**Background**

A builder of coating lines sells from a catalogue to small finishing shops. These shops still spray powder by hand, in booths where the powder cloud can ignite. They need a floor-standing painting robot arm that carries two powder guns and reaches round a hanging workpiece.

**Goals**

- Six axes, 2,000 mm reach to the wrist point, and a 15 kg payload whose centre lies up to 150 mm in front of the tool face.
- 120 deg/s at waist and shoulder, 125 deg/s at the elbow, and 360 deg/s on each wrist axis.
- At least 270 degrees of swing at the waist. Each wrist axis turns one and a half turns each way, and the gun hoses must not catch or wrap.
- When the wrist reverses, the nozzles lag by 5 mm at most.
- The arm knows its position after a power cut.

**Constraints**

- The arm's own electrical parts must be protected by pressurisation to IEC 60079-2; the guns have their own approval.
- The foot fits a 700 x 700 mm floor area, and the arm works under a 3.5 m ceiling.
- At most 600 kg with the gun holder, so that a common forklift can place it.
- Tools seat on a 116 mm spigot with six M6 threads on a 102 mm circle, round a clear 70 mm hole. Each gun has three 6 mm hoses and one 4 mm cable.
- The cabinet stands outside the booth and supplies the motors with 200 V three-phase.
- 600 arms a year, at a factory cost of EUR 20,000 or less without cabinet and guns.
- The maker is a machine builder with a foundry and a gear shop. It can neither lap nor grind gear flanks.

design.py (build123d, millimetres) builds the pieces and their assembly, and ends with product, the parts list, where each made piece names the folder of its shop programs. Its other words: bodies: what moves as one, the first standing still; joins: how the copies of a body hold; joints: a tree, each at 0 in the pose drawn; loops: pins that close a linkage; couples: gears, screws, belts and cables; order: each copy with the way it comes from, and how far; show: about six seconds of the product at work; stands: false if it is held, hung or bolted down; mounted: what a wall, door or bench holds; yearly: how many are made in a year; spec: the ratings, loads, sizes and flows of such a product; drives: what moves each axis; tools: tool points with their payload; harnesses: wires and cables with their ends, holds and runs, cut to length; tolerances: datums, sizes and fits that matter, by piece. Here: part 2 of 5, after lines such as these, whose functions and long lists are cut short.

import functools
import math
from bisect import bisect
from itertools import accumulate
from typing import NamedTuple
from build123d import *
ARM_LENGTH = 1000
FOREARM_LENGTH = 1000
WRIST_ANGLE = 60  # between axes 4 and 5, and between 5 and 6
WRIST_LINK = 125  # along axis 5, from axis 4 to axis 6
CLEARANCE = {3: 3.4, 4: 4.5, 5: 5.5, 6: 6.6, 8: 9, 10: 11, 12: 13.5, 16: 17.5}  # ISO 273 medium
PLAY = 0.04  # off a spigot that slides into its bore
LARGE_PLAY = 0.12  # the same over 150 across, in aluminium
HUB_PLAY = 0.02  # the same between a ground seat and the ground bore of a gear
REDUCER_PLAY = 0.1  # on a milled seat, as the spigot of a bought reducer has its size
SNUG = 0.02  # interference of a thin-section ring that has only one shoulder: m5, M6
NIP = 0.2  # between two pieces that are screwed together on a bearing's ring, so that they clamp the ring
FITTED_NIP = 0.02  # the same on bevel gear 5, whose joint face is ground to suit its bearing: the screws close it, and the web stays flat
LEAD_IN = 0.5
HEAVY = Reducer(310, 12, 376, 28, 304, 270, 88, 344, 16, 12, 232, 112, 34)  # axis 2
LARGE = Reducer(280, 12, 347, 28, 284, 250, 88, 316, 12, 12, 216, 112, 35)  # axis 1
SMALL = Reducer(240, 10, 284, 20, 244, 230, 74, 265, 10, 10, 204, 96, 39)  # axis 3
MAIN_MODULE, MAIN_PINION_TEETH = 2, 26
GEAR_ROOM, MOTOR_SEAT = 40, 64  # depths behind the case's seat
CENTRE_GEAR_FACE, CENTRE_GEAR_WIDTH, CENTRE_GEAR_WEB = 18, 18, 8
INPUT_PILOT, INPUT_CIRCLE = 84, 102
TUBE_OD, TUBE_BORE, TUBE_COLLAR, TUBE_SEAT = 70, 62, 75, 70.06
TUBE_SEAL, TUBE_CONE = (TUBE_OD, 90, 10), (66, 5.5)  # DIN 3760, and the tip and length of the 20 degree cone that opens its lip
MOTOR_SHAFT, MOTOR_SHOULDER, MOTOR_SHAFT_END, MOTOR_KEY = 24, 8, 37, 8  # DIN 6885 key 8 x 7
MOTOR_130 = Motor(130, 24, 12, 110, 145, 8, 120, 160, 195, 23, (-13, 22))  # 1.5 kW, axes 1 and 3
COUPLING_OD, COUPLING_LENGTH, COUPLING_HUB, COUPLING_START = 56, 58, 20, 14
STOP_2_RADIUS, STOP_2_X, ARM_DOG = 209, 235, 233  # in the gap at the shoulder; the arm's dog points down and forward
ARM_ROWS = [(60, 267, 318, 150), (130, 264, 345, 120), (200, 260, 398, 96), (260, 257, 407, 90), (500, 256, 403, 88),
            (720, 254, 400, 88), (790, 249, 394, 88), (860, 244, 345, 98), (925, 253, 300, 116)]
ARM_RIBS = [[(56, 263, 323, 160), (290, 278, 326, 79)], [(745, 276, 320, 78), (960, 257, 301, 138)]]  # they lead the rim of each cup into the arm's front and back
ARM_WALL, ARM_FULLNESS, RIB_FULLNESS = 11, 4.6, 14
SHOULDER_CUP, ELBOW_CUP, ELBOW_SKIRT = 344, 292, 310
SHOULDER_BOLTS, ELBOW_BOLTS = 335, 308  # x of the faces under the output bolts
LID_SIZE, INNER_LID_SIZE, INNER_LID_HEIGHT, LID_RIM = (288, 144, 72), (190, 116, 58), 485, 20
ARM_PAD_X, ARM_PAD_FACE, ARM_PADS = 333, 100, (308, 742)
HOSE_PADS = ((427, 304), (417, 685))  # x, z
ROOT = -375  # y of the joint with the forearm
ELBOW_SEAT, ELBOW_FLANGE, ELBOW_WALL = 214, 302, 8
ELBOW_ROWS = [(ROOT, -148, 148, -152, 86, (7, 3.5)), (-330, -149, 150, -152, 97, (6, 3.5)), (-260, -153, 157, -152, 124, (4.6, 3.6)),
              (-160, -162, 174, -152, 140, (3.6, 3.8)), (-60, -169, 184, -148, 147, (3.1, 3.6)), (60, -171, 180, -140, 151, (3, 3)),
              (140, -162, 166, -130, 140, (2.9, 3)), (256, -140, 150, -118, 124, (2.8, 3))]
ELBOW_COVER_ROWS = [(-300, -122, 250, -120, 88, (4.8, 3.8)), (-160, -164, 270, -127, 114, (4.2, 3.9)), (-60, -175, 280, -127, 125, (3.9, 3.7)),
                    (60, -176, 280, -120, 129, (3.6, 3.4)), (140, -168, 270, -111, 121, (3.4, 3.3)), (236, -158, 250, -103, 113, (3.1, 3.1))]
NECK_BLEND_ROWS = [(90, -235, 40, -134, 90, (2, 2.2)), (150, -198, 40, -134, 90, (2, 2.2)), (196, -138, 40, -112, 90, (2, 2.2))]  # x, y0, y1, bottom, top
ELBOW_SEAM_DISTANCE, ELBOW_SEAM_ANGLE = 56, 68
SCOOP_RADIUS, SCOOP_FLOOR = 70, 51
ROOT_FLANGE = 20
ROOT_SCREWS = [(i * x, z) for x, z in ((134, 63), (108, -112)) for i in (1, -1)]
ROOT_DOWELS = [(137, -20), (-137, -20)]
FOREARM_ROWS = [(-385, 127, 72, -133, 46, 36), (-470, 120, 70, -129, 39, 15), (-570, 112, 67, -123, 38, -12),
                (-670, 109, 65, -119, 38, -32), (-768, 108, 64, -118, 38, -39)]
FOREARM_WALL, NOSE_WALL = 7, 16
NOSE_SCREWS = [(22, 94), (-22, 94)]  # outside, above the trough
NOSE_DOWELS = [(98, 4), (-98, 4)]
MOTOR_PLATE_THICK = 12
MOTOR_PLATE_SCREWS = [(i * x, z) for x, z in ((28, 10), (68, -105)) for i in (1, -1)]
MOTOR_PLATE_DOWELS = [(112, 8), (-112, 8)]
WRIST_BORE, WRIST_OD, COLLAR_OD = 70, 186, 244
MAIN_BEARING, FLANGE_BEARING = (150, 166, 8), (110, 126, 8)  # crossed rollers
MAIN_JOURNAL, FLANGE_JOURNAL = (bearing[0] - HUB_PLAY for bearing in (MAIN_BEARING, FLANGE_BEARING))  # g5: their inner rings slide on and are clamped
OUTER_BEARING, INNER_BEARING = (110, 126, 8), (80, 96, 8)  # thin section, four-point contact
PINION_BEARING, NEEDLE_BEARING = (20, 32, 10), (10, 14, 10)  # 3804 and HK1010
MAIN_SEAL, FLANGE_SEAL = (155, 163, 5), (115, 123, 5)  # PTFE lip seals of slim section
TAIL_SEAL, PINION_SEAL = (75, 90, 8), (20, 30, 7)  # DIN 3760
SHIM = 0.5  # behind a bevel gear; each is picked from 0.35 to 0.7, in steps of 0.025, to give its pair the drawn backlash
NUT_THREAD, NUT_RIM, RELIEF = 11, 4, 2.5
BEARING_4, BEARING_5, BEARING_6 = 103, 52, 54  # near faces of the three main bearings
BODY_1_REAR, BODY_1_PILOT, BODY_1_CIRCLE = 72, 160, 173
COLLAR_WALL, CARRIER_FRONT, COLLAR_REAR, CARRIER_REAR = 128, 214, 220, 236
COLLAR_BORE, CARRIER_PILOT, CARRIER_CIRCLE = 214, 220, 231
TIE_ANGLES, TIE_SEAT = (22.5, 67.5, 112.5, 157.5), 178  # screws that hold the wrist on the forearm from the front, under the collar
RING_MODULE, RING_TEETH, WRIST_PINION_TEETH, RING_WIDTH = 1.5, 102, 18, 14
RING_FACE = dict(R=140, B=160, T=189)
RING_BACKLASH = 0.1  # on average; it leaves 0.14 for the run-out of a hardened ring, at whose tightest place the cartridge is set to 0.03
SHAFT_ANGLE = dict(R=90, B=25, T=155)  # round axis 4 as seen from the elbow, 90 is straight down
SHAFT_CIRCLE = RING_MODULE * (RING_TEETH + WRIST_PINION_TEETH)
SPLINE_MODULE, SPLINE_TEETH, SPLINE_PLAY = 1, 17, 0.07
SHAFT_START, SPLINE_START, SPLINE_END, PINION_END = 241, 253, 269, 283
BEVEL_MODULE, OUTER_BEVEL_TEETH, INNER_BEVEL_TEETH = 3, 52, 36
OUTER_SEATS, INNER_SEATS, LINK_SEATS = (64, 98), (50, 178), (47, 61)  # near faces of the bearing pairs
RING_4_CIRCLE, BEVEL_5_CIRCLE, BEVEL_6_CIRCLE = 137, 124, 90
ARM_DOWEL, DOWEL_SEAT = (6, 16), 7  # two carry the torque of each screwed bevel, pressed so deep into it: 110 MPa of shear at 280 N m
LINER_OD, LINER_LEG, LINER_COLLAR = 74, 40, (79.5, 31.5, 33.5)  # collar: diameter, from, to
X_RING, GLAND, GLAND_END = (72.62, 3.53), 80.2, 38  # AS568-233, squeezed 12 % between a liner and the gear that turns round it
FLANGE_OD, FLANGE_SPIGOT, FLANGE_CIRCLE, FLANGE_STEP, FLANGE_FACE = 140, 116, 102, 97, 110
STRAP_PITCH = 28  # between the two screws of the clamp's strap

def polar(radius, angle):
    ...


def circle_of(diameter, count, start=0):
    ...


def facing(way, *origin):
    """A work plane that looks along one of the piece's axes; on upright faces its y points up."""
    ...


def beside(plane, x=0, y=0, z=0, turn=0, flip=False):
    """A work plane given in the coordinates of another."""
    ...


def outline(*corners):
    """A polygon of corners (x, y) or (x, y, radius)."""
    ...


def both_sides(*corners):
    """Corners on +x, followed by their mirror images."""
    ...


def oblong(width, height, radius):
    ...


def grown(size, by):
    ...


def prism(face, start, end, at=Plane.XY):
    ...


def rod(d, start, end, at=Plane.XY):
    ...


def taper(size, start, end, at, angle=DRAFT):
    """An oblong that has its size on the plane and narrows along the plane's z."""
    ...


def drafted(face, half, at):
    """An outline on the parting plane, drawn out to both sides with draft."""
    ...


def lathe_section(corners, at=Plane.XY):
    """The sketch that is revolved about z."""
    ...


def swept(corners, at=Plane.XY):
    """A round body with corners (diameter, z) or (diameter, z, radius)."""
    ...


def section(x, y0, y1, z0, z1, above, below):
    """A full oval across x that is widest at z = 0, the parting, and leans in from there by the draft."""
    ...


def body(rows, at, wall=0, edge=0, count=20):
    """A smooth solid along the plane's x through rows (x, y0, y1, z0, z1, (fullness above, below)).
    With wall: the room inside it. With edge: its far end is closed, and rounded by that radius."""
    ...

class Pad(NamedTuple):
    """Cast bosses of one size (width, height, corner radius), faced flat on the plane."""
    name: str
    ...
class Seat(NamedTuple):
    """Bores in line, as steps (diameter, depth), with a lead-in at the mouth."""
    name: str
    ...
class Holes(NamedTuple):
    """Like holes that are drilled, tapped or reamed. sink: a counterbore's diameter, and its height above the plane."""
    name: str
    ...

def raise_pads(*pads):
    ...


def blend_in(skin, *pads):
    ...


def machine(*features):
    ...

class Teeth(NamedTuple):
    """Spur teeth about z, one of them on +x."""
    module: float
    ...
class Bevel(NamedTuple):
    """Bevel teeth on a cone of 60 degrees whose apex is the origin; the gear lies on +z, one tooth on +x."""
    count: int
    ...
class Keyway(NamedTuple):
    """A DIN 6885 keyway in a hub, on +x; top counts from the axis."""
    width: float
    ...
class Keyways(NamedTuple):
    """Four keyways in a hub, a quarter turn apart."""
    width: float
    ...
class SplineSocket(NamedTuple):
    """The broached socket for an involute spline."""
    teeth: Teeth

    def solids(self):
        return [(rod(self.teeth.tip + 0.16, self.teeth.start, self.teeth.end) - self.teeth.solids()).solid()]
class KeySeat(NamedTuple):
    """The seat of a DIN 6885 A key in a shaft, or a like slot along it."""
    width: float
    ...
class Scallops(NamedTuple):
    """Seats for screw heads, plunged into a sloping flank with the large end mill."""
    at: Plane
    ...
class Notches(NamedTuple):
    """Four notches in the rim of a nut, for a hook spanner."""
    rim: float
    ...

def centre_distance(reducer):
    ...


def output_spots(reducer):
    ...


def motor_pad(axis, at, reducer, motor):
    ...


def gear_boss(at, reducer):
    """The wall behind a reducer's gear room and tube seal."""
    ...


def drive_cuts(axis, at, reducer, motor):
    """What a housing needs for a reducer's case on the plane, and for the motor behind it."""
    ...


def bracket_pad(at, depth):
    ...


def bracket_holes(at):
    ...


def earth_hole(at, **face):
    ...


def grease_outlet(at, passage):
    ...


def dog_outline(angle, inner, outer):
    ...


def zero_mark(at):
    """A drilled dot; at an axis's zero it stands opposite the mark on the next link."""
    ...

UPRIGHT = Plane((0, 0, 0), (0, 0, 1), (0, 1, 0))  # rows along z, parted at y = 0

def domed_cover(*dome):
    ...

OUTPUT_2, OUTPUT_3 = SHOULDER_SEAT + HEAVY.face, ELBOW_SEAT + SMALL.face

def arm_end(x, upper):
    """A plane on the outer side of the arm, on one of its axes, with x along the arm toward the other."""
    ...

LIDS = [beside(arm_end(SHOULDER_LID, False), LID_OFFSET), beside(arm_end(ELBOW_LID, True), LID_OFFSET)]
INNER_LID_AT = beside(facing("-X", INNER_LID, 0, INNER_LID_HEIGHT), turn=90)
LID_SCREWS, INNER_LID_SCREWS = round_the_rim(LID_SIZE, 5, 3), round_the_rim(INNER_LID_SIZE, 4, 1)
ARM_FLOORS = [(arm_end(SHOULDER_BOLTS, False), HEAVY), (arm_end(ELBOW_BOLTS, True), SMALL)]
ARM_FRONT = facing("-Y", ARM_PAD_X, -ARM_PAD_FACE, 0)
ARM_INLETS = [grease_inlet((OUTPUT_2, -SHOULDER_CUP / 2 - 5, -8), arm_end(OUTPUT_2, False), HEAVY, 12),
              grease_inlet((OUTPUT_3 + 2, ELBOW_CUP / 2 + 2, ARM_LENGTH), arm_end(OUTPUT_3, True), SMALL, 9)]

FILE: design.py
ARM_DRILLINGS = [*ARM_INLETS[0][:2], *ARM_INLETS[1][:2], zero_mark(facing("+Z", 226, 0, ARM_LENGTH + ELBOW_SKIRT / 2))]
STOP_2_ON_ARM = facing("+X", STOP_2_X, 0, 0)
TAB_OUTLINE = [(*polar(radius, ARM_DOG + angle), *corner) for radius, angle, *corner in ((166, -32), (230, -10, 10), (230, 10, 10), (166, 32))]  # carries the dog, and runs out into the cup
HOSE_SEATS = [facing("+X", x, 0, z) for x, z in HOSE_PADS]
ARM_BRACKETS = [beside(at, reducer.output_circle / 2 + 25, -31) for at, reducer in ARM_FLOORS] + [beside(at, turn=-90) for at in HOSE_SEATS]
ARM_EARTH = beside(ARM_BRACKETS[0], 0, 61)
ARM_OUTER_PADS = [*[Pad("cable box", at, LID_SIZE, 98, rim=LID_RIM + 2) for at in LIDS], Pad("inner opening", INNER_LID_AT, INNER_LID_SIZE, 20, rim=LID_RIM + 2),
                  Pad("front pads", ARM_FRONT, (107, 48, 18), 44, [(0, z) for z in ARM_PADS]),
                  *[Pad("hose pad", at, (70, 50, 10), 28) for at in HOSE_SEATS],
                  *[Pad("bolt seats", at, (26, 26, 13), 14, output_spots(reducer)[2:]) for at, reducer in ARM_FLOORS]]
ARM_SEATS = [Pad("floor of the cable box", beside(at, reducer.output_circle / 2 + 11), (64, 90, 8), 8) for at, reducer in ARM_FLOORS]
ARM_CUTS = [Seat("cup for reducer 2", facing("-X", 262, 0, 0), [(HEAVY.case + 6, OUTPUT_2 - 266), (HEAVY.carrier + REDUCER_PLAY, OUTPUT_2 - 262), (84, SHOULDER_BOLTS - 261)]),
            Seat("cup for reducer 3", facing("-X", 218, 0, ARM_LENGTH),
                 [(SMALL.flange + 8, 29), (SMALL.case + 8, OUTPUT_3 - 222), (SMALL.carrier + REDUCER_PLAY, OUTPUT_3 - 218), (84, ELBOW_BOLTS - 217)]),
            *[Holes("output bolts", at, output_spots(reducer), CLEARANCE[12], 30) for at, reducer in ARM_FLOORS],
            *[Holes("outer cover", at, LID_SCREWS, 6, 13, "tapped") for at in LIDS], Holes("inner cover", INNER_LID_AT, INNER_LID_SCREWS, 6, 9, "tapped"),
            Holes("front pads", ARM_FRONT, [(x, z) for x in (-34, 34) for z in ARM_PADS], 8, 11, "tapped"),
            *[bracket_holes(at) for at in ARM_BRACKETS], earth_hole(ARM_EARTH), *[inlet[2] for inlet in ARM_INLETS]]


def arm_form(wall=0):
    rows = [(z, x0, x1, -half, half, (ARM_FULLNESS, ARM_FULLNESS)) for z, x0, x1, half in ARM_ROWS]
    return body(rows[1:-1] if wall else rows, UPRIGHT, wall, count=24)


@functools.cache
def arm_skin():
    with BuildPart() as shoulder:
        add(swept([(0, 262), (SHOULDER_CUP, 262), (SHOULDER_CUP, 324, 9), (272, 333), (186, 333), (156, 362, 60), (138, 408), (0, 408)], arm_end(0, False)))
    with BuildPart() as elbow:
        add(swept([(0, 218), (ELBOW_SKIRT, 218), (ELBOW_SKIRT, 250, 6), (ELBOW_CUP, 256, 4), (ELBOW_CUP, 302, 8), (250, 306), (0, 306)], arm_end(0, True)))
    with BuildPart() as skin:
        add(arm_form())
        add([shoulder.part, elbow.part])
        add([body([(z, x0, x1, -half, half, (RIB_FULLNESS, RIB_FULLNESS)) for z, x0, x1, half in rib], UPRIGHT, count=4) for rib in ARM_RIBS])
        add([taper((70, 50, 10), -12, 0, at.offset(-12), 36) for at in HOSE_SEATS])  # ramps round the hose pads
        add(taper((26, 26, 13), -10, 0, facing("-Y", OUTPUT_2, -SHOULDER_CUP / 2 - 3, -8), 10))  # boss of the grease inlet
        raise_pads(*ARM_OUTER_PADS)
        add(prism(outline(*TAB_OUTLINE), 28, 64, STOP_2_ON_ARM))
        add(prism(dog_outline(ARM_DOG, STOP_2_RADIUS - 16, STOP_2_RADIUS + 18), -14, 30, STOP_2_ON_ARM))
        add(rod(26, 60, 76, beside(STOP_2_ON_ARM, *polar(STOP_2_RADIUS - 2, ARM_DOG))))  # boss behind the dog
        for lug in (((226, 264), (266, 264), (266, 336), (226, 283)), ((220, 790), (262, 730), (262, 808), (220, 808))):  # lugs on the inner side
            add(drafted(outline(*lug), 16, Plane.XZ))
    return skin.part


@functools.cache
def arm_room():
    with BuildPart() as room:
        add(arm_form(ARM_WALL))
        add([prism(oblong(*grown(LID_SIZE, -LID_RIM)), -96, 8, at) for at in LIDS])
        add(prism(oblong(*grown(INNER_LID_SIZE, -LID_RIM)), -30, 8, INNER_LID_AT))
        add(taper((54, 34, 10), -32, -15, HOSE_SEATS[1], 20))  # the upper hose pad is cored out
        add([rod(reducer.case + 48, -130, -3, at) for at, reducer in ARM_FLOORS], mode=Mode.SUBTRACT)
        add(rod(ELBOW_SKIRT - 4, 200, 258, arm_end(0, True)), mode=Mode.SUBTRACT)
        machine(*ARM_SEATS)
    return room.part


def make_lower_arm():
    with BuildPart() as arm:
        add(arm_skin())
        add(arm_room(), mode=Mode.SUBTRACT)
        machine(*ARM_CUTS)
        machine(*ARM_DRILLINGS)
    return arm.part


# ================================================================ elbow housing and its cover: the origin is on axis 3, -y runs to the wrist
LENGTHWISE = Plane((0, 0, 0), (0, 1, 0), (0, 0, 1))  # rows along y, parted at z = 0
AXIS_3 = facing("+X", ELBOW_SEAT, 0, 0)  # motor 3 lies behind the axis
ELBOW_SEAM = Plane(Rot(0, 0, ELBOW_SEAM_ANGLE) * facing("+Y", 0, ELBOW_SEAM_DISTANCE, 0).location)
ELBOW_OPENING = [(252, -120, 110), (252, 86, 84), (-70, 136, 400), (-226, 92, 36), (-226, -92, 36), (-30, -118, 400)]
ELBOW_COVER_SCREWS = [(264, 0), (188, 108), (95, 126), (2, 137), (-95, 135), (-180, 116), (-240, 0), (-195, -107), (-95, -122), (2, -130), (95, -132), (188, -119)]
ELBOW_ROOT = facing("-Y", 0, ROOT, 0)
MOTOR_WINDOW = both_sides((49, -137, 10), (127, -76, 10), (127, 27, 10))
ELBOW_BRACKET = facing("-X", 132, 0, -55)  # on a boss under the cable tube
ELBOW_MARK = zero_mark(facing("+Z", ELBOW_SEAT - 5, 0, ELBOW_FLANGE / 2))
ELBOW_PORTS = [facing("+Z", 184, -50, 152), facing("+Z", 184, 88, 164)]
ELBOW_PADS = [Pad("front pads", facing("+Z", 0, -336, 112), (24, 40, 12), 48, [(-58, 0), (58, 0)]),
              Pad("top pads", facing("+Z", 0, 0, 166), (25, 54, 12.5), 48, [(7, -76), (86, -76), (33, 54), (84, 54)])]
ELBOW_SEATS = [motor_pad(3, AXIS_3, SMALL, MOTOR_130), bracket_pad(ELBOW_BRACKET, 36)]
ELBOW_CUTS = [*drive_cuts(3, AXIS_3, SMALL, MOTOR_130), Holes("cover", ELBOW_SEAM, ELBOW_COVER_SCREWS, 6, 12, "tapped"), bracket_holes(ELBOW_BRACKET),
              Holes("forearm", ELBOW_ROOT, ROOT_SCREWS, 10, 21, "tapped"), Holes("dowels", ELBOW_ROOT, ROOT_DOWELS, 6, 11, "reamed"),
              Holes("front pads", ELBOW_PADS[0].at, [(x, y) for x, _ in ELBOW_PADS[0].spots for y in (-9, 9)], 6, 10, "tapped"),
              Holes("top pads", ELBOW_PADS[1].at, [(x, y + step) for x, y in ELBOW_PADS[1].spots for step in (-15, 15)], 6, 12, "tapped"),
              grease_outlet(ELBOW_PORTS[0], 72), grease_outlet(ELBOW_PORTS[1], 122)]


def lengthwise(rows, wall, edge):
    return body([(y, -x1, -x0, *rest) for y, x0, x1, *rest in rows], LENGTHWISE, wall, edge, count=26)


@functools.cache
def elbow_form(wall=0):
    return lengthwise(ELBOW_ROWS, wall, 56)


def elbow_cover_form(wall=0):
    return lengthwise(ELBOW_COVER_ROWS, wall, 44).moved(ELBOW_SEAM.location.inverse())


def scoop(wall):
    """The hollow in the top of the housing that leads into the forearm's trough."""
    return Solid.make_loft([Wire.make_circle(radius + wall, beside(facing("-Y", 0, y, floor + radius), turn=90))
                            for y, floor, radius in ((ROOT - 4, SCOOP_FLOOR - 2, SCOOP_RADIUS), (-236, 140, 14))])


@functools.cache
def elbow_skin():
    with BuildPart() as skin:
        add(elbow_form())
        blend_in(skin, *ELBOW_PADS)
        split(bisect_by=ELBOW_SEAM, keep=Keep.BOTTOM)
        add(scoop(0), mode=Mode.SUBTRACT)
        raise_pads(ELBOW_PADS[0])  # they stand whole on the scoop's flanks
        add(swept([(0, 0), (ELBOW_FLANGE, 0), (ELBOW_FLANGE, -14, 10), (ELBOW_FLANGE - 8, -24, 10), (272, -130), (0, -130)], AXIS_3))
        add(swept([(0, -6), (104, -6, 10), (198, -38, 14), (198, -150, 20), (0, -150)], beside(AXIS_3, centre_distance(SMALL), turn=180)))  # round motor 3's pinion
        add(body(NECK_BLEND_ROWS, Plane.XY, count=8))
        add(swept([(0, -8), (60, -8, 24), (64, -90), (0, -90)], beside(ELBOW_PORTS[1], -8)))  # dome under the rear grease outlet
        add([taper((34, 34, 17), -depth, 3, at, 8) for at, depth in zip(ELBOW_PORTS, (26, 84))])
    return skin.part


@functools.cache
def elbow_room():
    with BuildPart() as room:
        add(elbow_form(ELBOW_WALL))
        split(bisect_by=ELBOW_SEAM.offset(-18), keep=Keep.BOTTOM)
        split(bisect_by=ELBOW_ROOT.offset(-30), keep=Keep.BOTTOM)
        add(scoop(ELBOW_WALL + 1), mode=Mode.SUBTRACT)
        add(swept([(0, -40), (274, -40), (252, -128), (0, -128)], AXIS_3))
        add(prism(oblong(142, 142, 30), -140, -50, beside(AXIS_3, centre_distance(SMALL))))
        split(bisect_by=AXIS_3.offset(-42), keep=Keep.BOTTOM)
        add(gear_boss(AXIS_3, SMALL), mode=Mode.SUBTRACT)
        add([prism(outline(*ELBOW_OPENING), -20, 10, ELBOW_SEAM), prism(outline(*MOTOR_WINDOW), -32, 10, ELBOW_ROOT)])
        machine(*ELBOW_SEATS)
    return room.part


def make_elbow_housing():
    with BuildPart() as housing:
        add(elbow_skin())
        add(elbow_room(), mode=Mode.SUBTRACT)
        machine(*ELBOW_CUTS, ELBOW_MARK)
    return housing.part


ELBOW_DOME = (elbow_form, elbow_cover_form, ELBOW_SEAM, ELBOW_OPENING, ELBOW_COVER_SCREWS)


def make_elbow_cover():
    return domed_cover(*ELBOW_DOME)


# ================================================================ forearm, in the elbow housing's coordinates
NOSE = CARRIER_REAR - FOREARM_LENGTH
FOREARM_NOSE, FOREARM_ROOT = facing("-Y", 0, NOSE, 0), facing("+Y", 0, ROOT, 0)
SHAFT_SPOTS = [polar(SHAFT_CIRCLE / 2, -angle) for angle in SHAFT_ANGLE.values()]
SHAFT_WINDOW = both_sides((45, -110, 20), (101, -66, 20), (101, 56, 22), (50, 56, 22), (50, -30, 20))
STRAP_SCREWS = [(0, 0), (STRAP_PITCH, 0)]
FOREARM_PADS = [Pad("long pads", facing("+Z", 0, -472, 86), (24, 82, 12), 46, [(x, 0) for x in (-98, -54, 54, 98)]),
                Pad("round pads", facing("+Z", 0, 0, 86), (21, 21, 10.5), 26, [(-64, -652), (64, -652), (-64, -710)]),
                Pad("pad of the clamp strap", facing("+Z", 64, -710, 86), (21 + STRAP_PITCH, 21, 10.5), 46, [(STRAP_PITCH / 2, 0)])]  # under the hoses
ROOT_HOLES = Holes("root flange", ELBOW_ROOT.offset(ROOT_FLANGE - 3), ROOT_SCREWS, CLEARANCE[10], ROOT_FLANGE, sink=(18, 9))
NOSE_HOLES = Holes("wrist", facing("+Y", 0, NOSE + NOSE_WALL, 0), NOSE_SCREWS, CLEARANCE[8], NOSE_WALL + 1, sink=(16, 9))
FOREARM_CUTS = [ROOT_HOLES, NOSE_HOLES, Holes("root dowels", FOREARM_ROOT, ROOT_DOWELS + MOTOR_PLATE_DOWELS, 6, 10, "reamed"),
                Holes("motor plate", FOREARM_ROOT, MOTOR_PLATE_SCREWS, 6, 12, "tapped"), Holes("wrist dowels", FOREARM_NOSE, NOSE_DOWELS, 6, 10, "reamed"),
                Seat("hose way", FOREARM_NOSE, [(WRIST_BORE, 24)]), Seat("shaft ways", FOREARM_NOSE, [(30, 24)], SHAFT_SPOTS),
                Holes("wrist's tie screws", FOREARM_NOSE, [polar(CARRIER_CIRCLE / 2, -angle) for angle in TIE_ANGLES], 6, 14, "tapped"),
                Holes("long pads", FOREARM_PADS[0].at, [(x, y) for x, _ in FOREARM_PADS[0].spots for y in (-28, 0, 28)], 6, 11, "tapped"),
                Holes("round pads", FOREARM_PADS[1].at, FOREARM_PADS[1].spots, 6, 11, "tapped"), Holes("clamp strap", FOREARM_PADS[2].at, STRAP_SCREWS, 6, 15, "tapped")]


def forearm_form(wall=0):
    """The tapering body with the hose trough along its top; with wall, the room inside it."""
    def across(y, half, top, bottom, trough, floor):
        cove = min(trough - 4, top - floor - 14)
        corners = both_sides((46 - wall / 3, bottom + wall, 50 - wall), (half - 3 - wall, bottom + 48 + wall / 2, 50 - wall), (half - wall, 0),
                             (half - 3 - wall, top - wall, 32 - wall), (trough + 3 + wall, top - wall, 10 - wall), (trough + wall, floor - wall, cove + wall))
        return (facing("-Y", 0, y, 0) * outline(*corners)).outer_wire()

    return Solid.make_loft([across(*row) for row in FOREARM_ROWS])


@functools.cache
def forearm_skin():
    y, x0, x1, bottom, top, fullness = ELBOW_ROWS[0]
    with BuildPart() as root:
        extrude(Face(LENGTHWISE * section(y, x0, x1, bottom, top, *fullness)), ROOT_FLANGE + 5, dir=(0, -1, 0))
        add(drafted(Pos(0, ROOT) * oblong(400, 2 * ROOT_FLANGE + 4, 0), 170, Plane.XY), mode=Mode.INTERSECT)
        add(rod(2 * SCOOP_RADIUS, -5, 40, beside(ELBOW_ROOT, 0, SCOOP_FLOOR + SCOOP_RADIUS)), mode=Mode.SUBTRACT)
    with BuildPart() as nose:
        add(swept([(0, 0), (COLLAR_OD - 2, 0), (COLLAR_OD - 2, -5, 3), (208, -22, 20), (110, -46), (0, -46)], beside(FOREARM_NOSE, turn=90)))
        add(swept([(0, 0), (COLLAR_OD + 2, 0), (COLLAR_OD + 2, -20, 2), (208, -36, 20), (110, -48), (0, -48)], beside(FOREARM_NOSE, turn=90)).split(Plane.XY, Keep.BOTTOM))
        add(taper((80, 100, 6), -180, 0, facing("-Z", 0, NOSE + 72, -46)), mode=Mode.SUBTRACT)
    with BuildPart() as skin:
        add(forearm_form())
        blend_in(skin, *FOREARM_PADS[1:])
        split(bisect_by=FOREARM_NOSE, keep=Keep.BOTTOM)
        add([root.part, nose.part])
        raise_pads(FOREARM_PADS[0])
    return skin.part


@functools.cache
def forearm_room():
    with BuildPart() as room:
        add(forearm_form(FOREARM_WALL))
        split(bisect_by=FOREARM_NOSE.offset(-NOSE_WALL - 6), keep=Keep.BOTTOM)
        split(bisect_by=FOREARM_ROOT.offset(-18), keep=Keep.BOTTOM)
        add(prism(outline(*SHAFT_WINDOW), -20, 10, FOREARM_ROOT))
        add([rod(COUPLING_OD + 6, -20, 10, beside(FOREARM_ROOT, *place)) for place in SHAFT_SPOTS])
    return room.part


def make_forearm():
    with BuildPart() as forearm:
        add(forearm_skin())
        add(forearm_room(), mode=Mode.SUBTRACT)
        machine(*FOREARM_CUTS)
    return forearm.part


# ================================================================ wrist bodies: the origin is the wrist point, z is axis 5
BODY_1_FRONT = BEARING_5 + MAIN_BEARING[2] + NUT_THREAD - 0.3
BODY_2_REAR = BEARING_5 + MAIN_BEARING[2] + NUT_THREAD + NUT_RIM + 1
BODY_2_FRONT = BEARING_6 + FLANGE_BEARING[2] + NUT_THREAD - 0.3
BEVEL_5_JOINT, BEVEL_6_JOINT = BEARING_5 + 4, BEARING_6 + 4  # both neighbours centre in the main bearing's bore
BODY_1_FOOT = Plane(Rot(0, -WRIST_ANGLE, 0) * Rot(180, 0, 0) * Pos(0, 0, BODY_1_REAR))
AXIS_6 = Plane(Pos(0, 0, WRIST_LINK) * Rot(0, -WRIST_ANGLE, 0))
BODY_1_SCREWS = circle_of(BODY_1_CIRCLE, 8, 22.5)


def bearing_bore(bearing, near, front, inner):
    """Thread of the seal nut, bearing seat (G7) and shoulder, from the front face inward."""
    way = 1 if front > near else -1
    d, far = bearing[1], near + way * bearing[2]
    return [(d + 4, front, LEAD_IN), (d + 4, far + way * (RELIEF - 0.5)), (d + 4.6, far + way * (RELIEF - 0.5)), (d + 4.6, far - way * 0.5),
            (d + PLAY, far - way * 0.5), (d + PLAY, near), (d - 5.5, near), (d - 5.5, inner)]


BODY_1_BORE = bearing_bore(MAIN_BEARING, BEARING_5, BODY_1_FRONT, BEARING_5 - 8)
BODY_1_CUTS = [Seat("pilot of the connector", BODY_1_FOOT, [(BODY_1_PILOT, 15)]), Holes("connector", BODY_1_FOOT, BODY_1_SCREWS, 5, 9, "tapped")]
BODY_2_NECK = [(112, WRIST_LINK - 30), (112, BEVEL_5_JOINT, LEAD_IN), (MAIN_JOURNAL, BEVEL_5_JOINT, LEAD_IN), (MAIN_JOURNAL, BODY_2_REAR)]
BODY_2_BORE = bearing_bore(FLANGE_BEARING, BEARING_6, BODY_2_FRONT, 24)
WRIST_PORT, BEVEL_5_TURN = facing("+Z", 20, 0, 200), 45
BODY_2_CUTS = [Holes("bevel gear", facing("-Z", 0, 0, BEVEL_5_JOINT), circle_of(BEVEL_5_CIRCLE, 8, 22.5), 5, 13, "tapped"),
               Holes("dowels", facing("-Z", 0, 0, BEVEL_5_JOINT), circle_of(BEVEL_5_CIRCLE, 2, -BEVEL_5_TURN), ARM_DOWEL[0], 10, "reamed"),
               Holes("grease outlet", beside(WRIST_PORT, z=-14, flip=True), [(0, 0)], 8, 22, "tapped")]
BODY_1_MARK = zero_mark(facing("+X", WRIST_OD / 2, 0, BODY_1_FRONT - 4))
BODY_2_MARKS = [zero_mark(facing("+X", WRIST_OD / 2 - 2, 0, BODY_2_REAR + 4)), zero_mark(Plane(AXIS_6.location * facing("+X", FLANGE_OD / 2 + 1.3, 0, BODY_2_FRONT - 4).location))]


def bent(diameter, radius, behind, ahead):
    """A round body that comes along axis 4, bends at the wrist point and goes on along axis 5."""
    leg = radius * math.tan(math.radians(WRIST_ANGLE / 2))
    with BuildPart() as elbow:
        with BuildSketch(Plane.XY.offset(leg)):
            Circle(diameter / 2)
        revolve(axis=Axis((radius, 0, leg), (0, -1, 0)), revolution_arc=WRIST_ANGLE)
        add([rod(diameter, leg, ahead), rod(diameter, leg - BODY_1_REAR, behind - BODY_1_REAR, BODY_1_FOOT)])
    return elbow.part


def body_1_skin(stock=0):
    return bent(WRIST_OD, 100, BODY_1_REAR + stock, BODY_1_FRONT + stock)


def body_1_room():
    with BuildPart() as room:
        add(bent(WRIST_OD - 20, 100, BODY_1_REAR - 13, BODY_1_FRONT))
        split(bisect_by=Plane.XY.offset(BEARING_5 - 6), keep=Keep.BOTTOM)
    return room.part

def make_wrist_body_1():
    with BuildPart() as housing:
        add(body_1_skin())
        add(body_1_room(), mode=Mode.SUBTRACT)
        revolve(lathe_section([(0, BODY_1_FRONT + 1), (200, BODY_1_FRONT + 1), (200, BODY_1_FRONT), *BODY_1_BORE, (0, BODY_1_BORE[-1][1])]), Axis.Z, mode=Mode.SUBTRACT)
        machine(*BODY_1_CUTS, BODY_1_MARK)
    return housing.part


@functools.cache
def body_2_skin():
    """A dome through circles (x, z, tilt, diameter) that fan out from axis 5 to axis 6, on its neck."""
    circles = [(0, BODY_2_REAR, 0, WRIST_OD - 4), (-2, 96, 11, 183), (-7, 118, 24, 178), (-19, 136, 38, 168), (-39, 149, 51, 154)]
    with BuildPart() as skin:
        for x, z, tilt, d in circles:
            with BuildSketch(Plane(Pos(x, 0, z) * Rot(0, -tilt, 180))):
                Circle(d / 2)
        with BuildSketch(beside(AXIS_6, z=BODY_2_FRONT, turn=180)):
            Circle(FLANGE_OD / 2 + 1)
        loft()
        add(rod(MAIN_BEARING[0] + 6, BEVEL_5_JOINT, BODY_2_REAR))
    return skin.part


def body_2_room():
    return Pos(0, 0, WRIST_LINK) * Rot(90, 0, 0) * Solid.make_sphere(67)


def make_wrist_body_2():
    with BuildPart() as housing:
        add(body_2_skin())
        add(body_2_room(), mode=Mode.SUBTRACT)
        revolve(lathe_section([(0, BODY_2_NECK[0][1]), *BODY_2_NECK, (170, BODY_2_REAR), (170, 40), (0, 40)]), Axis.Z, mode=Mode.SUBTRACT)
        bore = [(0, BODY_2_FRONT + 1), (134, BODY_2_FRONT + 1), (134, BODY_2_FRONT), *BODY_2_BORE, (0, BODY_2_BORE[-1][1])]
        revolve(lathe_section(bore, AXIS_6), Axis(AXIS_6.origin, AXIS_6.z_dir), mode=Mode.SUBTRACT)
        machine(*BODY_2_CUTS, *BODY_2_MARKS)
    return housing.part


# ================================================================ gears and cable tubes of axes 1 to 3
MOTOR_PINION_TEETH = Teeth(MAIN_MODULE, MAIN_PINION_TEETH, MOTOR_SEAT - CENTRE_GEAR_FACE - CENTRE_GEAR_WIDTH - 1, MOTOR_SEAT - CENTRE_GEAR_FACE + 1)
PINION_FLOOR = MOTOR_SHAFT_END + 0.5
MOTOR_PINION = [(MOTOR_SHAFT, MOTOR_SHOULDER, LEAD_IN), (40, MOTOR_SHOULDER, LEAD_IN), (40, MOTOR_PINION_TEETH.start), (MOTOR_PINION_TEETH.tip, MOTOR_PINION_TEETH.start, LEAD_IN),
                (MOTOR_PINION_TEETH.tip, MOTOR_PINION_TEETH.end, 1), (34, MOTOR_PINION_TEETH.end, LEAD_IN), (34, PINION_FLOOR), (MOTOR_SHAFT, PINION_FLOOR)]
MOTOR_KEYWAY = Keyway(MOTOR_KEY, MOTOR_SHAFT / 2 + 3.3, MOTOR_SHOULDER, PINION_FLOOR)
CENTRE_GEAR_HOLES = Holes("reducer's input", facing("-Z", 0, 0, -CENTRE_GEAR_FACE - CENTRE_GEAR_WEB), circle_of(INPUT_CIRCLE, 6), CLEARANCE[5], CENTRE_GEAR_WEB + 1)


def turned(corners, *features):
    """A round piece: its half section revolved, then its holes, keyways and teeth."""
    with BuildPart() as piece:
        revolve(lathe_section(corners), Axis.Z)
        for feature in features:
            machine(feature)
    return piece.part


def make_motor_pinion():
    return turned(MOTOR_PINION, MOTOR_KEYWAY, MOTOR_PINION_TEETH)


def centre_teeth(reducer):
    return Teeth(MAIN_MODULE, reducer.teeth, -CENTRE_GEAR_FACE - CENTRE_GEAR_WIDTH, -CENTRE_GEAR_FACE)


def centre_gear(reducer):
    teeth, web = centre_teeth(reducer), -CENTRE_GEAR_FACE - CENTRE_GEAR_WEB
    return [(INPUT_PILOT, teeth.end, LEAD_IN), (teeth.tip, teeth.end, LEAD_IN), (teeth.tip, teeth.start, 1), (teeth.tip - 30, teeth.start, LEAD_IN),
            (teeth.tip - 30, web, 0, 2), (INPUT_PILOT, web, LEAD_IN)]


def make_large_centre_gear():
    return turned(centre_gear(LARGE), CENTRE_GEAR_HOLES, centre_teeth(LARGE))


def make_small_centre_gear():
    return turned(centre_gear(SMALL), CENTRE_GEAR_HOLES, centre_teeth(SMALL))


def cable_tube(reducer):
    """Pressed into the reducer's output, 0.06 tight. The lip seal runs on its other end, which is so short that the reducer's spigot
    has centred it before its cone meets the lip."""
    tip = -GEAR_ROOM - TUBE_SEAL[2] - 1
    return [(TUBE_BORE, tip, 0, 1.5), (TUBE_CONE[0], tip), (TUBE_OD, tip + TUBE_CONE[1]), (TUBE_OD, 40), (TUBE_SEAT, 41), (TUBE_SEAT, reducer.face - 5),
            (TUBE_COLLAR, reducer.face - 5), (TUBE_COLLAR, reducer.face, LEAD_IN), (TUBE_BORE, reducer.face, 0, 4)]


def make_long_cable_tube():
    return turned(cable_tube(LARGE))


def make_short_cable_tube():
    return turned(cable_tube(SMALL))


# ================================================================ on axis 4: z counts back from the wrist point
def shoulders(bearing):
    """Diameters of the shoulders that bear on a slim bearing's inner and outer ring."""
    return bearing[0] + 5.5, bearing[1] - 5.5


def screw_end(d, thread, start, end):
    """Corners from a seat of diameter d over a relief onto a thread."""
    return [(d, start), (thread - 2.4, start), (thread - 2.4, start + RELIEF), (thread, start + RELIEF), (thread, end, 0.8)]


def seal_nut(bearing, seal, rim):
    """Clamps a main bearing's outer ring, on z = 0, and carries the lip seal."""
    thread, bore, top = bearing[1] + 4, shoulders(bearing)[1], NUT_THREAD + NUT_RIM
    return [(bore, 0, 0.3), (thread, 0, 1), (thread, NUT_THREAD - RELIEF), (thread - 2.4, NUT_THREAD - RELIEF), (thread - 2.4, NUT_THREAD),
            (rim, NUT_THREAD, 0.3), (rim, top, 0.3), (seal[1], top, LEAD_IN), (seal[1], top - seal[2]), (bore, top - seal[2])]


MAIN_NUT, FLANGE_NUT = seal_nut(MAIN_BEARING, MAIN_SEAL, WRIST_OD), seal_nut(FLANGE_BEARING, FLANGE_SEAL, FLANGE_OD + 2)
MAIN_NOTCHES, FLANGE_NOTCHES = (Notches(rim, NUT_THREAD - 0.5) for rim in (WRIST_OD, FLANGE_OD + 2))


def make_main_seal_nut():
    return turned(MAIN_NUT, MAIN_NOTCHES)


def make_flange_seal_nut():
    return turned(FLANGE_NUT, FLANGE_NOTCHES)


TRACK_WIDTH, TRACK_GRIP = NUT_THREAD + NUT_RIM + 1, 0.08


def seal_track(journal, seal):
    """A hard ring that is pressed on behind a main bearing: the lips run on it, and its end on z = 0 is the inner ring's shoulder."""
    bore = journal - TRACK_GRIP
    return [(bore, 0, 0.3), (seal[0] - 1, 0), (seal[0], 2), (seal[0], TRACK_WIDTH, 0.3), (bore, TRACK_WIDTH, LEAD_IN)]


MAIN_TRACK, FLANGE_TRACK = seal_track(MAIN_JOURNAL, MAIN_SEAL), seal_track(FLANGE_JOURNAL, FLANGE_SEAL)


def make_main_seal_track():
    return turned(MAIN_TRACK)


def make_flange_seal_track():
    return turned(FLANGE_TRACK)


CONNECTOR_END, CONNECTOR_BACK = BEARING_4 + MAIN_BEARING[2], BEARING_4 - TRACK_WIDTH
COLLAR_FRONT = BEARING_4 - NUT_THREAD + 0.3
PINION_SPOTS = [polar(SHAFT_CIRCLE / 2, angle) for angle in SHAFT_ANGLE.values()]

# A cartridge holds both bearings of one pinion. It swings on a dowel until the mesh has its backlash, and two screws clamp it to the carrier.
# Its origin is on the pinion's axis and its x points away from axis 4
CARTRIDGE_BODY, CARTRIDGE_HEAD, CARTRIDGE_PIVOT, CARTRIDGE_SCREWS = (22, 65), 38, (-13, 24), [(0, 24), (0, -24)]
CARTRIDGE_NOSE, CARTRIDGE_NECK, PINION_SHOULDER = COLLAR_WALL + 1, CARRIER_FRONT - 9.5, CARRIER_FRONT - PINION_BEARING[2]
CARTRIDGE_FLOOR, NEEDLE_SEAT = CARTRIDGE_NOSE + NEEDLE_BEARING[2], NEEDLE_BEARING[1] - 0.03  # R6, for a drawn cup in light metal
CARTRIDGE_AT = {axis: Rot(0, 0, angle) * Pos(SHAFT_CIRCLE / 2, 0) for axis, angle in SHAFT_ANGLE.items()}
CARTRIDGE_OUTLINE = Rot(0, 0, -90) * outline(*both_sides((CARTRIDGE_BODY[1] / 2, -CARTRIDGE_HEAD / 2, 2), (CARTRIDGE_BODY[1] / 2, CARTRIDGE_BODY[0] / 2), (8, CARTRIDGE_HEAD / 2, 10)))
CARTRIDGE_FACE = Plane.XY.offset(CARRIER_FRONT)
CARTRIDGE_CUTS = [Seat("ball bearing's seat", CARTRIDGE_FACE, [PINION_BEARING[1:]], fits=PINION_BEARING[1:2]),
                  Holes("needle bearing", Plane.XY.offset(CARTRIDGE_FLOOR), [(0, 0)], NEEDLE_SEAT, NEEDLE_BEARING[2] + 1, "reamed", sink=(30.4, CARRIER_FRONT - CARTRIDGE_FLOOR)),
                  Holes("carrier", CARTRIDGE_FACE, CARTRIDGE_SCREWS, 8, 20, "tapped"), Holes("pivot", CARTRIDGE_FACE, [CARTRIDGE_PIVOT], 6, 6.5, "reamed")]


def make_pinion_cartridge():
    with BuildPart() as cartridge:
        with BuildSketch(Plane.XY.offset(CARTRIDGE_NOSE)):
            Rectangle(*CARTRIDGE_BODY)
        extrude(amount=CARTRIDGE_NECK - CARTRIDGE_NOSE)
        add(prism(CARTRIDGE_OUTLINE, CARTRIDGE_NECK, CARRIER_FRONT))
        machine(*CARTRIDGE_CUTS)
    return cartridge.part


def at_cartridges(*spots):
    return [tuple((at * Pos(*place)).position)[:2] for at in CARTRIDGE_AT.values() for place in spots]


CARRIER_SCREWS = [polar(CARRIER_CIRCLE / 2, 22.5 * k) for k in range(16) if 22.5 * k not in TIE_ANGLES]
TIE_SCREWS = [polar(CARRIER_CIRCLE / 2, angle) for angle in TIE_ANGLES]
COLLAR = [*bearing_bore(MAIN_BEARING, CONNECTOR_END, COLLAR_FRONT, COLLAR_WALL), (COLLAR_BORE, COLLAR_WALL, 0, 1), (COLLAR_BORE, CARTRIDGE_NECK - 2),
          (CARRIER_PILOT, CARTRIDGE_NECK - 2), (CARRIER_PILOT, COLLAR_REAR, LEAD_IN), (COLLAR_OD - 2, COLLAR_REAR, LEAD_IN), (COLLAR_OD - 2, 172, 0, 280),
          (224, 123, 0, 70), (WRIST_OD + 4, COLLAR_FRONT, 0, 2)]
COLLAR_CUTS = [Holes("pinion carrier", Plane.XY.offset(COLLAR_REAR), CARRIER_SCREWS, 5, 12, "tapped"),
               Holes("tie screws", Plane.XY.offset(COLLAR_REAR), TIE_SCREWS, CLEARANCE[6], COLLAR_REAR - TIE_SEAT + 1)]
COLLAR_SCALLOPS = Scallops(facing("-Z", 0, 0, TIE_SEAT), [polar(CARRIER_CIRCLE / 2 + 4.5, -angle) for angle in TIE_ANGLES], 64)
COLLAR_PORT = Holes("grease inlet", Plane(Rot(0, 0, 57) * facing("+X", COLLAR_OD / 2 - 1, 0, 190).location), [(0, 0)], 8, 17, "tapped", point=118)
COLLAR_MARK = zero_mark(Plane((98.1, 0, 98), (0, 1, 0), (0.87, 0, -0.48)))


def make_wrist_collar():
    return turned(COLLAR, *COLLAR_CUTS, COLLAR_SCALLOPS, COLLAR_PORT, COLLAR_MARK)


TAIL_END = CARRIER_REAR - 1
CARRIER = [(104, CARRIER_FRONT, LEAD_IN), (CARRIER_PILOT - LARGE_PLAY, CARRIER_FRONT, LEAD_IN), (CARRIER_PILOT - LARGE_PLAY, COLLAR_REAR), (COLLAR_OD - 2, COLLAR_REAR, LEAD_IN),
           (COLLAR_OD - 2, CARRIER_REAR, 0.3), (TAIL_SEAL[1], CARRIER_REAR, LEAD_IN), (TAIL_SEAL[1], TAIL_END - TAIL_SEAL[2]), (TAIL_SEAL[0] + 5, TAIL_END - TAIL_SEAL[2]),
           (TAIL_SEAL[0] + 5, CARRIER_FRONT + 5), (104, CARRIER_FRONT + 5)]
CARRIER_FACE, CARRIER_BACK = facing("-Z", 0, 0, CARRIER_FRONT), Plane.XY.offset(CARRIER_REAR)
CARRIER_HOLES = Holes("collar", Plane.XY.offset(COLLAR_REAR + 10), CARRIER_SCREWS, CLEARANCE[5], 11, sink=(9, 7))
CARTRIDGE_SINKS = Holes("heads of the cartridges' screws", CARRIER_BACK, at_cartridges(*CARTRIDGE_SCREWS), 14, 9, point=180)
CARRIER_CUTS = [Holes("pivots", CARRIER_FACE, [(x, -y) for x, y in at_cartridges(CARTRIDGE_PIVOT)], 6, 10.5, "reamed"),
                Seat("ways of the pinions", CARRIER_FACE, [(27, 15)], [(x, -y) for x, y in PINION_SPOTS]),
                Holes("cartridges", CARRIER_FACE, [(x, -y) for x, y in CARTRIDGE_SINKS.spots], CLEARANCE[8], 14),
                Seat("pinion seals", CARRIER_BACK, [(PINION_SEAL[1], PINION_SEAL[2] + 1)], PINION_SPOTS, PINION_SEAL[1:2]),
                CARRIER_HOLES, CARTRIDGE_SINKS, Holes("tie screws", CARRIER_BACK, TIE_SCREWS, CLEARANCE[6], CARRIER_REAR - COLLAR_REAR + 1),
                Holes("forearm", CARRIER_BACK, [(x, -z) for x, z in NOSE_SCREWS], 8, 16, "tapped"),
                Holes("dowels", CARRIER_BACK, [(x, -z) for x, z in NOSE_DOWELS], 6, 9, "reamed")]


def make_pinion_carrier():
    return turned(CARRIER, *CARRIER_CUTS)


OUTER_HOUSING = OUTER_BEARING[1] - SNUG
CONNECTOR = [(OUTER_HOUSING, OUTER_SEATS[0] - 1, LEAD_IN), (OUTER_HOUSING, OUTER_SEATS[0] + OUTER_BEARING[2]), (shoulders(OUTER_BEARING)[1], OUTER_SEATS[0] + OUTER_BEARING[2]),
             (shoulders(OUTER_BEARING)[1], OUTER_SEATS[1]), (OUTER_HOUSING, OUTER_SEATS[1]), (OUTER_HOUSING, CONNECTOR_END - NIP, LEAD_IN),
             (MAIN_JOURNAL, CONNECTOR_END - NIP, LEAD_IN), (MAIN_JOURNAL, CONNECTOR_BACK), (WRIST_OD, CONNECTOR_BACK, 0.3), (WRIST_OD, BODY_1_REAR, 0.3),
             (BODY_1_PILOT - LARGE_PLAY, BODY_1_REAR), (BODY_1_PILOT - LARGE_PLAY, BODY_1_REAR - 6, LEAD_IN), (136, BODY_1_REAR - 6), (136, OUTER_SEATS[0] - 1, LEAD_IN)]
CONNECTOR_MARK = KeySeat(2, 12, WRIST_OD / 2 - 0.6, (BODY_1_REAR + CONNECTOR_BACK) / 2)  # zero mark of axis 4
RING_4_SCREWS = circle_of(RING_4_CIRCLE, 16)
CONNECTOR_CUTS = [Holes("wrist body", Plane.XY.offset(BODY_1_REAR + 9), BODY_1_SCREWS, CLEARANCE[5], 10, sink=(9.5, 6.5)),
                  Holes("ring gear", Plane.XY.offset(CONNECTOR_END - NIP), RING_4_SCREWS, 4, 9, "tapped")]


def make_wrist_connector():
    return turned(CONNECTOR, *CONNECTOR_CUTS, CONNECTOR_MARK)


RING = {axis: Teeth(RING_MODULE, RING_TEETH, face, face + RING_WIDTH, RING_BACKLASH) for axis, face in RING_FACE.items()}
OUTER_PAIR_END, INNER_PAIR_END = OUTER_SEATS[1] + OUTER_BEARING[2], INNER_SEATS[1] + INNER_BEARING[2]
RING_4_SPIGOT = OUTER_HOUSING - PLAY  # it ends 1 short of the sleeve's bearing, so the screws clamp the main bearing alone
RING_GEAR_4 = [(shoulders(OUTER_BEARING)[1], OUTER_PAIR_END + 1, 0.3), (RING_4_SPIGOT, OUTER_PAIR_END + 1, LEAD_IN), (RING_4_SPIGOT, CONNECTOR_END),
               (RING["R"].tip, CONNECTOR_END, LEAD_IN), (RING["R"].tip, CONNECTOR_END + 4), (RING["R"].tip - 10, CONNECTOR_END + 4), (RING["R"].tip - 10, RING["R"].start),
               (RING["R"].tip, RING["R"].start), (RING["R"].tip, RING["R"].end, LEAD_IN), (shoulders(OUTER_BEARING)[1], RING["R"].end, LEAD_IN)]
RING_4_HOLES = Holes("connector", Plane.XY.offset(RING["R"].end), RING_4_SCREWS, CLEARANCE[4], RING["R"].end - CONNECTOR_END + 1)
RING_KEY, HUB_LENGTH = (5, 20), 22  # four keys DIN 6885 A to a hub: 78 MPa at 280 N m if three of them bear
HUB = dict(B=RING["R"].end + 1, T=INNER_PAIR_END)
HUB_END = {axis: start + HUB_LENGTH for axis, start in HUB.items()}


def keyed_ring_gear(axis, bore, front, rear):
    """front, rear: the diameters of the hub's ends."""
    teeth = RING[axis]
    return [(bore, HUB[axis], LEAD_IN), (front, HUB[axis], 0.3), (front, teeth.start), (teeth.tip, teeth.start, LEAD_IN), (teeth.tip, teeth.end, LEAD_IN),
            (rear, teeth.end), (rear, HUB_END[axis], 0.3), (bore, HUB_END[axis], LEAD_IN)]


RING_GEAR_5, RING_GEAR_6 = keyed_ring_gear("B", OUTER_BEARING[0], 126, 128), keyed_ring_gear("T", INNER_BEARING[0], 89, 98)
RING_5_KEYWAYS, RING_6_KEYWAYS = (Keyways(RING_KEY[0], bearing[0] / 2 + 2.3, HUB[axis], HUB_END[axis]) for bearing, axis in ((OUTER_BEARING, "B"), (INNER_BEARING, "T")))


def make_ring_gear_4():
    return turned(RING_GEAR_4, RING_4_HOLES, RING["R"])


def make_ring_gear_5():
    return turned(RING_GEAR_5, RING_5_KEYWAYS, RING["B"])


def make_ring_gear_6():
    return turned(RING_GEAR_6, RING_6_KEYWAYS, RING["T"])


OUTER_BEVEL, INNER_BEVEL = Bevel(OUTER_BEVEL_TEETH, 134, LINK_SEATS[0], BEARING_5), Bevel(INNER_BEVEL_TEETH, 90, 31, 39)
THREAD_5, THREAD_6, LOCK_NUT_WIDTH, LOCK_NUT_WALL = 108, 78, 9, 10
INNER_HOUSING, LINK_SEAT = INNER_BEARING[1] - SNUG, INNER_BEARING[0] + SNUG
LINER_SOCKET = [(WRIST_BORE, LINER_LEG + 0.3, LEAD_IN), (LINER_OD + 0.6, LINER_LEG + 0.3), (LINER_OD + 0.6, GLAND_END)]
LINER_GLAND = [(GLAND, GLAND_END), (GLAND, INNER_BEVEL.recess + 2), (GLAND + 1.6, INNER_BEVEL.recess)]
SLEEVE_5 = [*OUTER_BEVEL.head, (shoulders(OUTER_BEARING)[0], OUTER_BEVEL.back, 0, 2), (shoulders(OUTER_BEARING)[0], OUTER_SEATS[0] - SHIM), (OUTER_BEARING[0], OUTER_SEATS[0] - SHIM),
            (OUTER_BEARING[0], OUTER_PAIR_END), (OUTER_BEARING[0] - HUB_PLAY, OUTER_PAIR_END + 1), *screw_end(OUTER_BEARING[0] - HUB_PLAY, THREAD_5, HUB_END["B"] - 0.5, INNER_PAIR_END),
            (INNER_HOUSING, INNER_PAIR_END, LEAD_IN), (INNER_HOUSING, INNER_SEATS[1]), (shoulders(INNER_BEARING)[1], INNER_SEATS[1]),
            (shoulders(INNER_BEARING)[1], INNER_SEATS[0] + INNER_BEARING[2]), (INNER_HOUSING, INNER_SEATS[0] + INNER_BEARING[2]), (INNER_HOUSING, OUTER_BEVEL.recess, LEAD_IN)]
SLEEVE_6 = [*INNER_BEVEL.head, (shoulders(INNER_BEARING)[0], INNER_BEVEL.back, 0, 2), (shoulders(INNER_BEARING)[0], INNER_SEATS[0] - SHIM), (INNER_BEARING[0], INNER_SEATS[0] - SHIM),
            (INNER_BEARING[0], INNER_PAIR_END), (INNER_BEARING[0] - HUB_PLAY, INNER_PAIR_END + 1),
            *screw_end(INNER_BEARING[0] - HUB_PLAY, THREAD_6, HUB_END["T"] - 0.5, HUB_END["T"] + LOCK_NUT_WIDTH), (TAIL_SEAL[0], HUB_END["T"] + LOCK_NUT_WIDTH),
            (TAIL_SEAL[0], TAIL_END - 3), (TAIL_SEAL[0] - 2.5, TAIL_END), (WRIST_BORE, TAIL_END, 0.3), *LINER_SOCKET, *LINER_GLAND]
SLEEVE_5_KEYS, SLEEVE_6_KEYS = ([KeySeat(*RING_KEY, bearing[0] / 2 - 3, HUB[axis] + RING_KEY[1] / 2 + 0.5, side) for side in ("+X", "+Y", "-X", "-Y")]
                                for bearing, axis in ((OUTER_BEARING, "B"), (INNER_BEARING, "T")))


def make_bevel_sleeve_5():
    return turned(SLEEVE_5, *SLEEVE_5_KEYS, OUTER_BEVEL)


def make_bevel_sleeve_6():
    return turned(SLEEVE_6, *SLEEVE_6_KEYS, INNER_BEVEL)


def ring(bore, outside, length, edge=0.3):
    return [(bore, 0, edge), (outside, 0, edge), (outside, length, edge), (bore, length, edge)]


def spacer(bearing, near, far):
    """Lies on a sleeve behind the inner ring at near, so that a lock nut or a press bears through steel and not through the balls."""
    return ring(bearing[0] + 0.2, shoulders(bearing)[0], far - near - bearing[2])


def lock_nut_holes(thread):
    """For the set screw, whose tip bears on the ring gear, and for a hook spanner."""
    rim = facing("+X", thread / 2 + LOCK_NUT_WALL, 0, LOCK_NUT_WIDTH / 2).location
    return [Holes("set screw", Plane.XY.offset(LOCK_NUT_WIDTH), [(-(thread + LOCK_NUT_WALL) / 2, 0)], 4, LOCK_NUT_WIDTH + 2, "tapped"),
            *[Holes("hook spanner", Plane(Rot(0, 0, angle) * rim), [(0, 0)], 5, 5, point=118) for angle in (45, 135, 225, 315)]]


SPACER_5, SPACER_6, GEAR_SPACER = spacer(OUTER_BEARING, *OUTER_SEATS), spacer(INNER_BEARING, *INNER_SEATS), spacer(OUTER_BEARING, OUTER_SEATS[1], HUB["B"])
LOCK_NUT_5, LOCK_NUT_6 = (ring(thread, thread + 2 * LOCK_NUT_WALL, LOCK_NUT_WIDTH) for thread in (THREAD_5, THREAD_6))
LOCK_NUT_5_HOLES, LOCK_NUT_6_HOLES = lock_nut_holes(THREAD_5), lock_nut_holes(THREAD_6)


def make_bearing_spacer_5():
    return turned(SPACER_5)


def make_bearing_spacer_6():
    return turned(SPACER_6)


def make_gear_spacer():
    return turned(GEAR_SPACER)


def make_lock_nut_5():
    return turned(LOCK_NUT_5, *LOCK_NUT_5_HOLES)


def make_lock_nut_6():
    return turned(LOCK_NUT_6, *LOCK_NUT_6_HOLES)


PINION_TEETH = {axis: Teeth(RING_MODULE, WRIST_PINION_TEETH, gear.start - 0.5, gear.end + 0.5, RING_BACKLASH) for axis, gear in RING.items()}
PINION_SHANK, PINION_SEAT, PINION_LAND = 22.5, PINION_BEARING[0] + 0.01, PINION_SEAL[0] - PLAY  # seat k5; the bearing passes over the seal's land
# An involute spline of 20 degrees. It slides in moly paste, at 14 MPa under the peak torque, and lets the far end of its shaft stand 1.4 off line
SPLINE = Teeth(SPLINE_MODULE, SPLINE_TEETH, SPLINE_START, SPLINE_END, 2 * SPLINE_PLAY)
SPLINE_NECK = 14.4  # run-out of the hob, and the pilot that finds the shaft's bore before the teeth meet


def wrist_pinion(axis):
    """Runs in the needle bearing and the ball bearing of its cartridge; a cone leads the seal's lip onto its land."""
    teeth, neck = PINION_TEETH[axis], PINION_TEETH["R"].start
    shank = [(PINION_SHANK, neck, LEAD_IN), (PINION_SHANK, teeth.start)] if teeth.start > neck else []
    return [(0, CARTRIDGE_NOSE), (NEEDLE_BEARING[0], CARTRIDGE_NOSE, LEAD_IN), (NEEDLE_BEARING[0], neck), *shank, (teeth.tip, teeth.start, LEAD_IN), (teeth.tip, teeth.end, LEAD_IN),
            (PINION_SHANK, teeth.end), (PINION_SHANK, PINION_SHOULDER), (PINION_SEAT, PINION_SHOULDER), (PINION_SEAT, CARRIER_FRONT), (PINION_LAND, CARRIER_FRONT + 1),
            (PINION_LAND, CARRIER_REAR), (SPLINE.tip, CARRIER_REAR + 3), (SPLINE.tip, SHAFT_START), (SPLINE_NECK, SHAFT_START), (SPLINE_NECK, SPLINE_START),
            (SPLINE.tip, SPLINE_START), (SPLINE.tip, SPLINE_END - 2), (SPLINE_NECK, SPLINE_END), (SPLINE_NECK, PINION_END, 3), (0, PINION_END)]


def make_wrist_pinion_4():
    return turned(wrist_pinion("R"), PINION_TEETH["R"], SPLINE)


def make_wrist_pinion_5():
    return turned(wrist_pinion("B"), PINION_TEETH["B"], SPLINE)


def make_wrist_pinion_6():
    return turned(wrist_pinion("T"), PINION_TEETH["T"], SPLINE)


GEARHEAD_FACE = FOREARM_LENGTH + ROOT + MOTOR_PLATE_THICK
SHAFT_OD, SHAFT_BORE = 25, SPLINE_MODULE * (SPLINE_TEETH - 2)  # drawn tube 25 x 5
SHAFT_LENGTH = GEARHEAD_FACE - COUPLING_START - COUPLING_LENGTH + COUPLING_HUB - SHAFT_START
DRIVE_SHAFT = [(SHAFT_BORE, 0, 3), (SHAFT_OD, 0, 1), (SHAFT_OD, SHAFT_LENGTH, 1), (SHAFT_BORE, SHAFT_LENGTH, LEAD_IN)]
SHAFT_SOCKET = SplineSocket(Teeth(SPLINE_MODULE, SPLINE_TEETH, 0, SPLINE_END - SHAFT_START + 3, 0))


def make_drive_shaft():
    """It floats by 1 between the shoulder of its pinion and the spider of its coupling, and so puts no thrust on a bearing."""
    return turned(DRIVE_SHAFT, SHAFT_SOCKET)


# ================================================================ on axes 5 and 6: z counts from the crossing
BEVEL_5_FACE = BEVEL_5_JOINT - FITTED_NIP
BEVEL_5 = [*OUTER_BEVEL.head, (MAIN_BEARING[0], BEARING_5), (MAIN_BEARING[0], BEVEL_5_FACE, LEAD_IN), (106, BEVEL_5_FACE), (106, LINK_SEATS[1] + INNER_BEARING[2], LEAD_IN),
           (INNER_HOUSING, LINK_SEATS[1] + INNER_BEARING[2], LEAD_IN), (INNER_HOUSING, LINK_SEATS[1]), (shoulders(INNER_BEARING)[1], LINK_SEATS[1]),
           (shoulders(INNER_BEARING)[1], LINK_SEATS[0] + INNER_BEARING[2]), (INNER_HOUSING, LINK_SEATS[0] + INNER_BEARING[2]), (INNER_HOUSING, OUTER_BEVEL.recess, LEAD_IN)]
BEVEL_5_HOLES = Holes("wrist body", facing("-Z", 0, 0, OUTER_BEVEL.recess), BODY_2_CUTS[0].spots, CLEARANCE[5], 10)
BEVEL_5_DOWELS = Holes("dowels", Plane.XY.offset(BEVEL_5_FACE), circle_of(BEVEL_5_CIRCLE, 2), ARM_DOWEL[0], DOWEL_SEAT, "reamed", passage=10, reach=14)
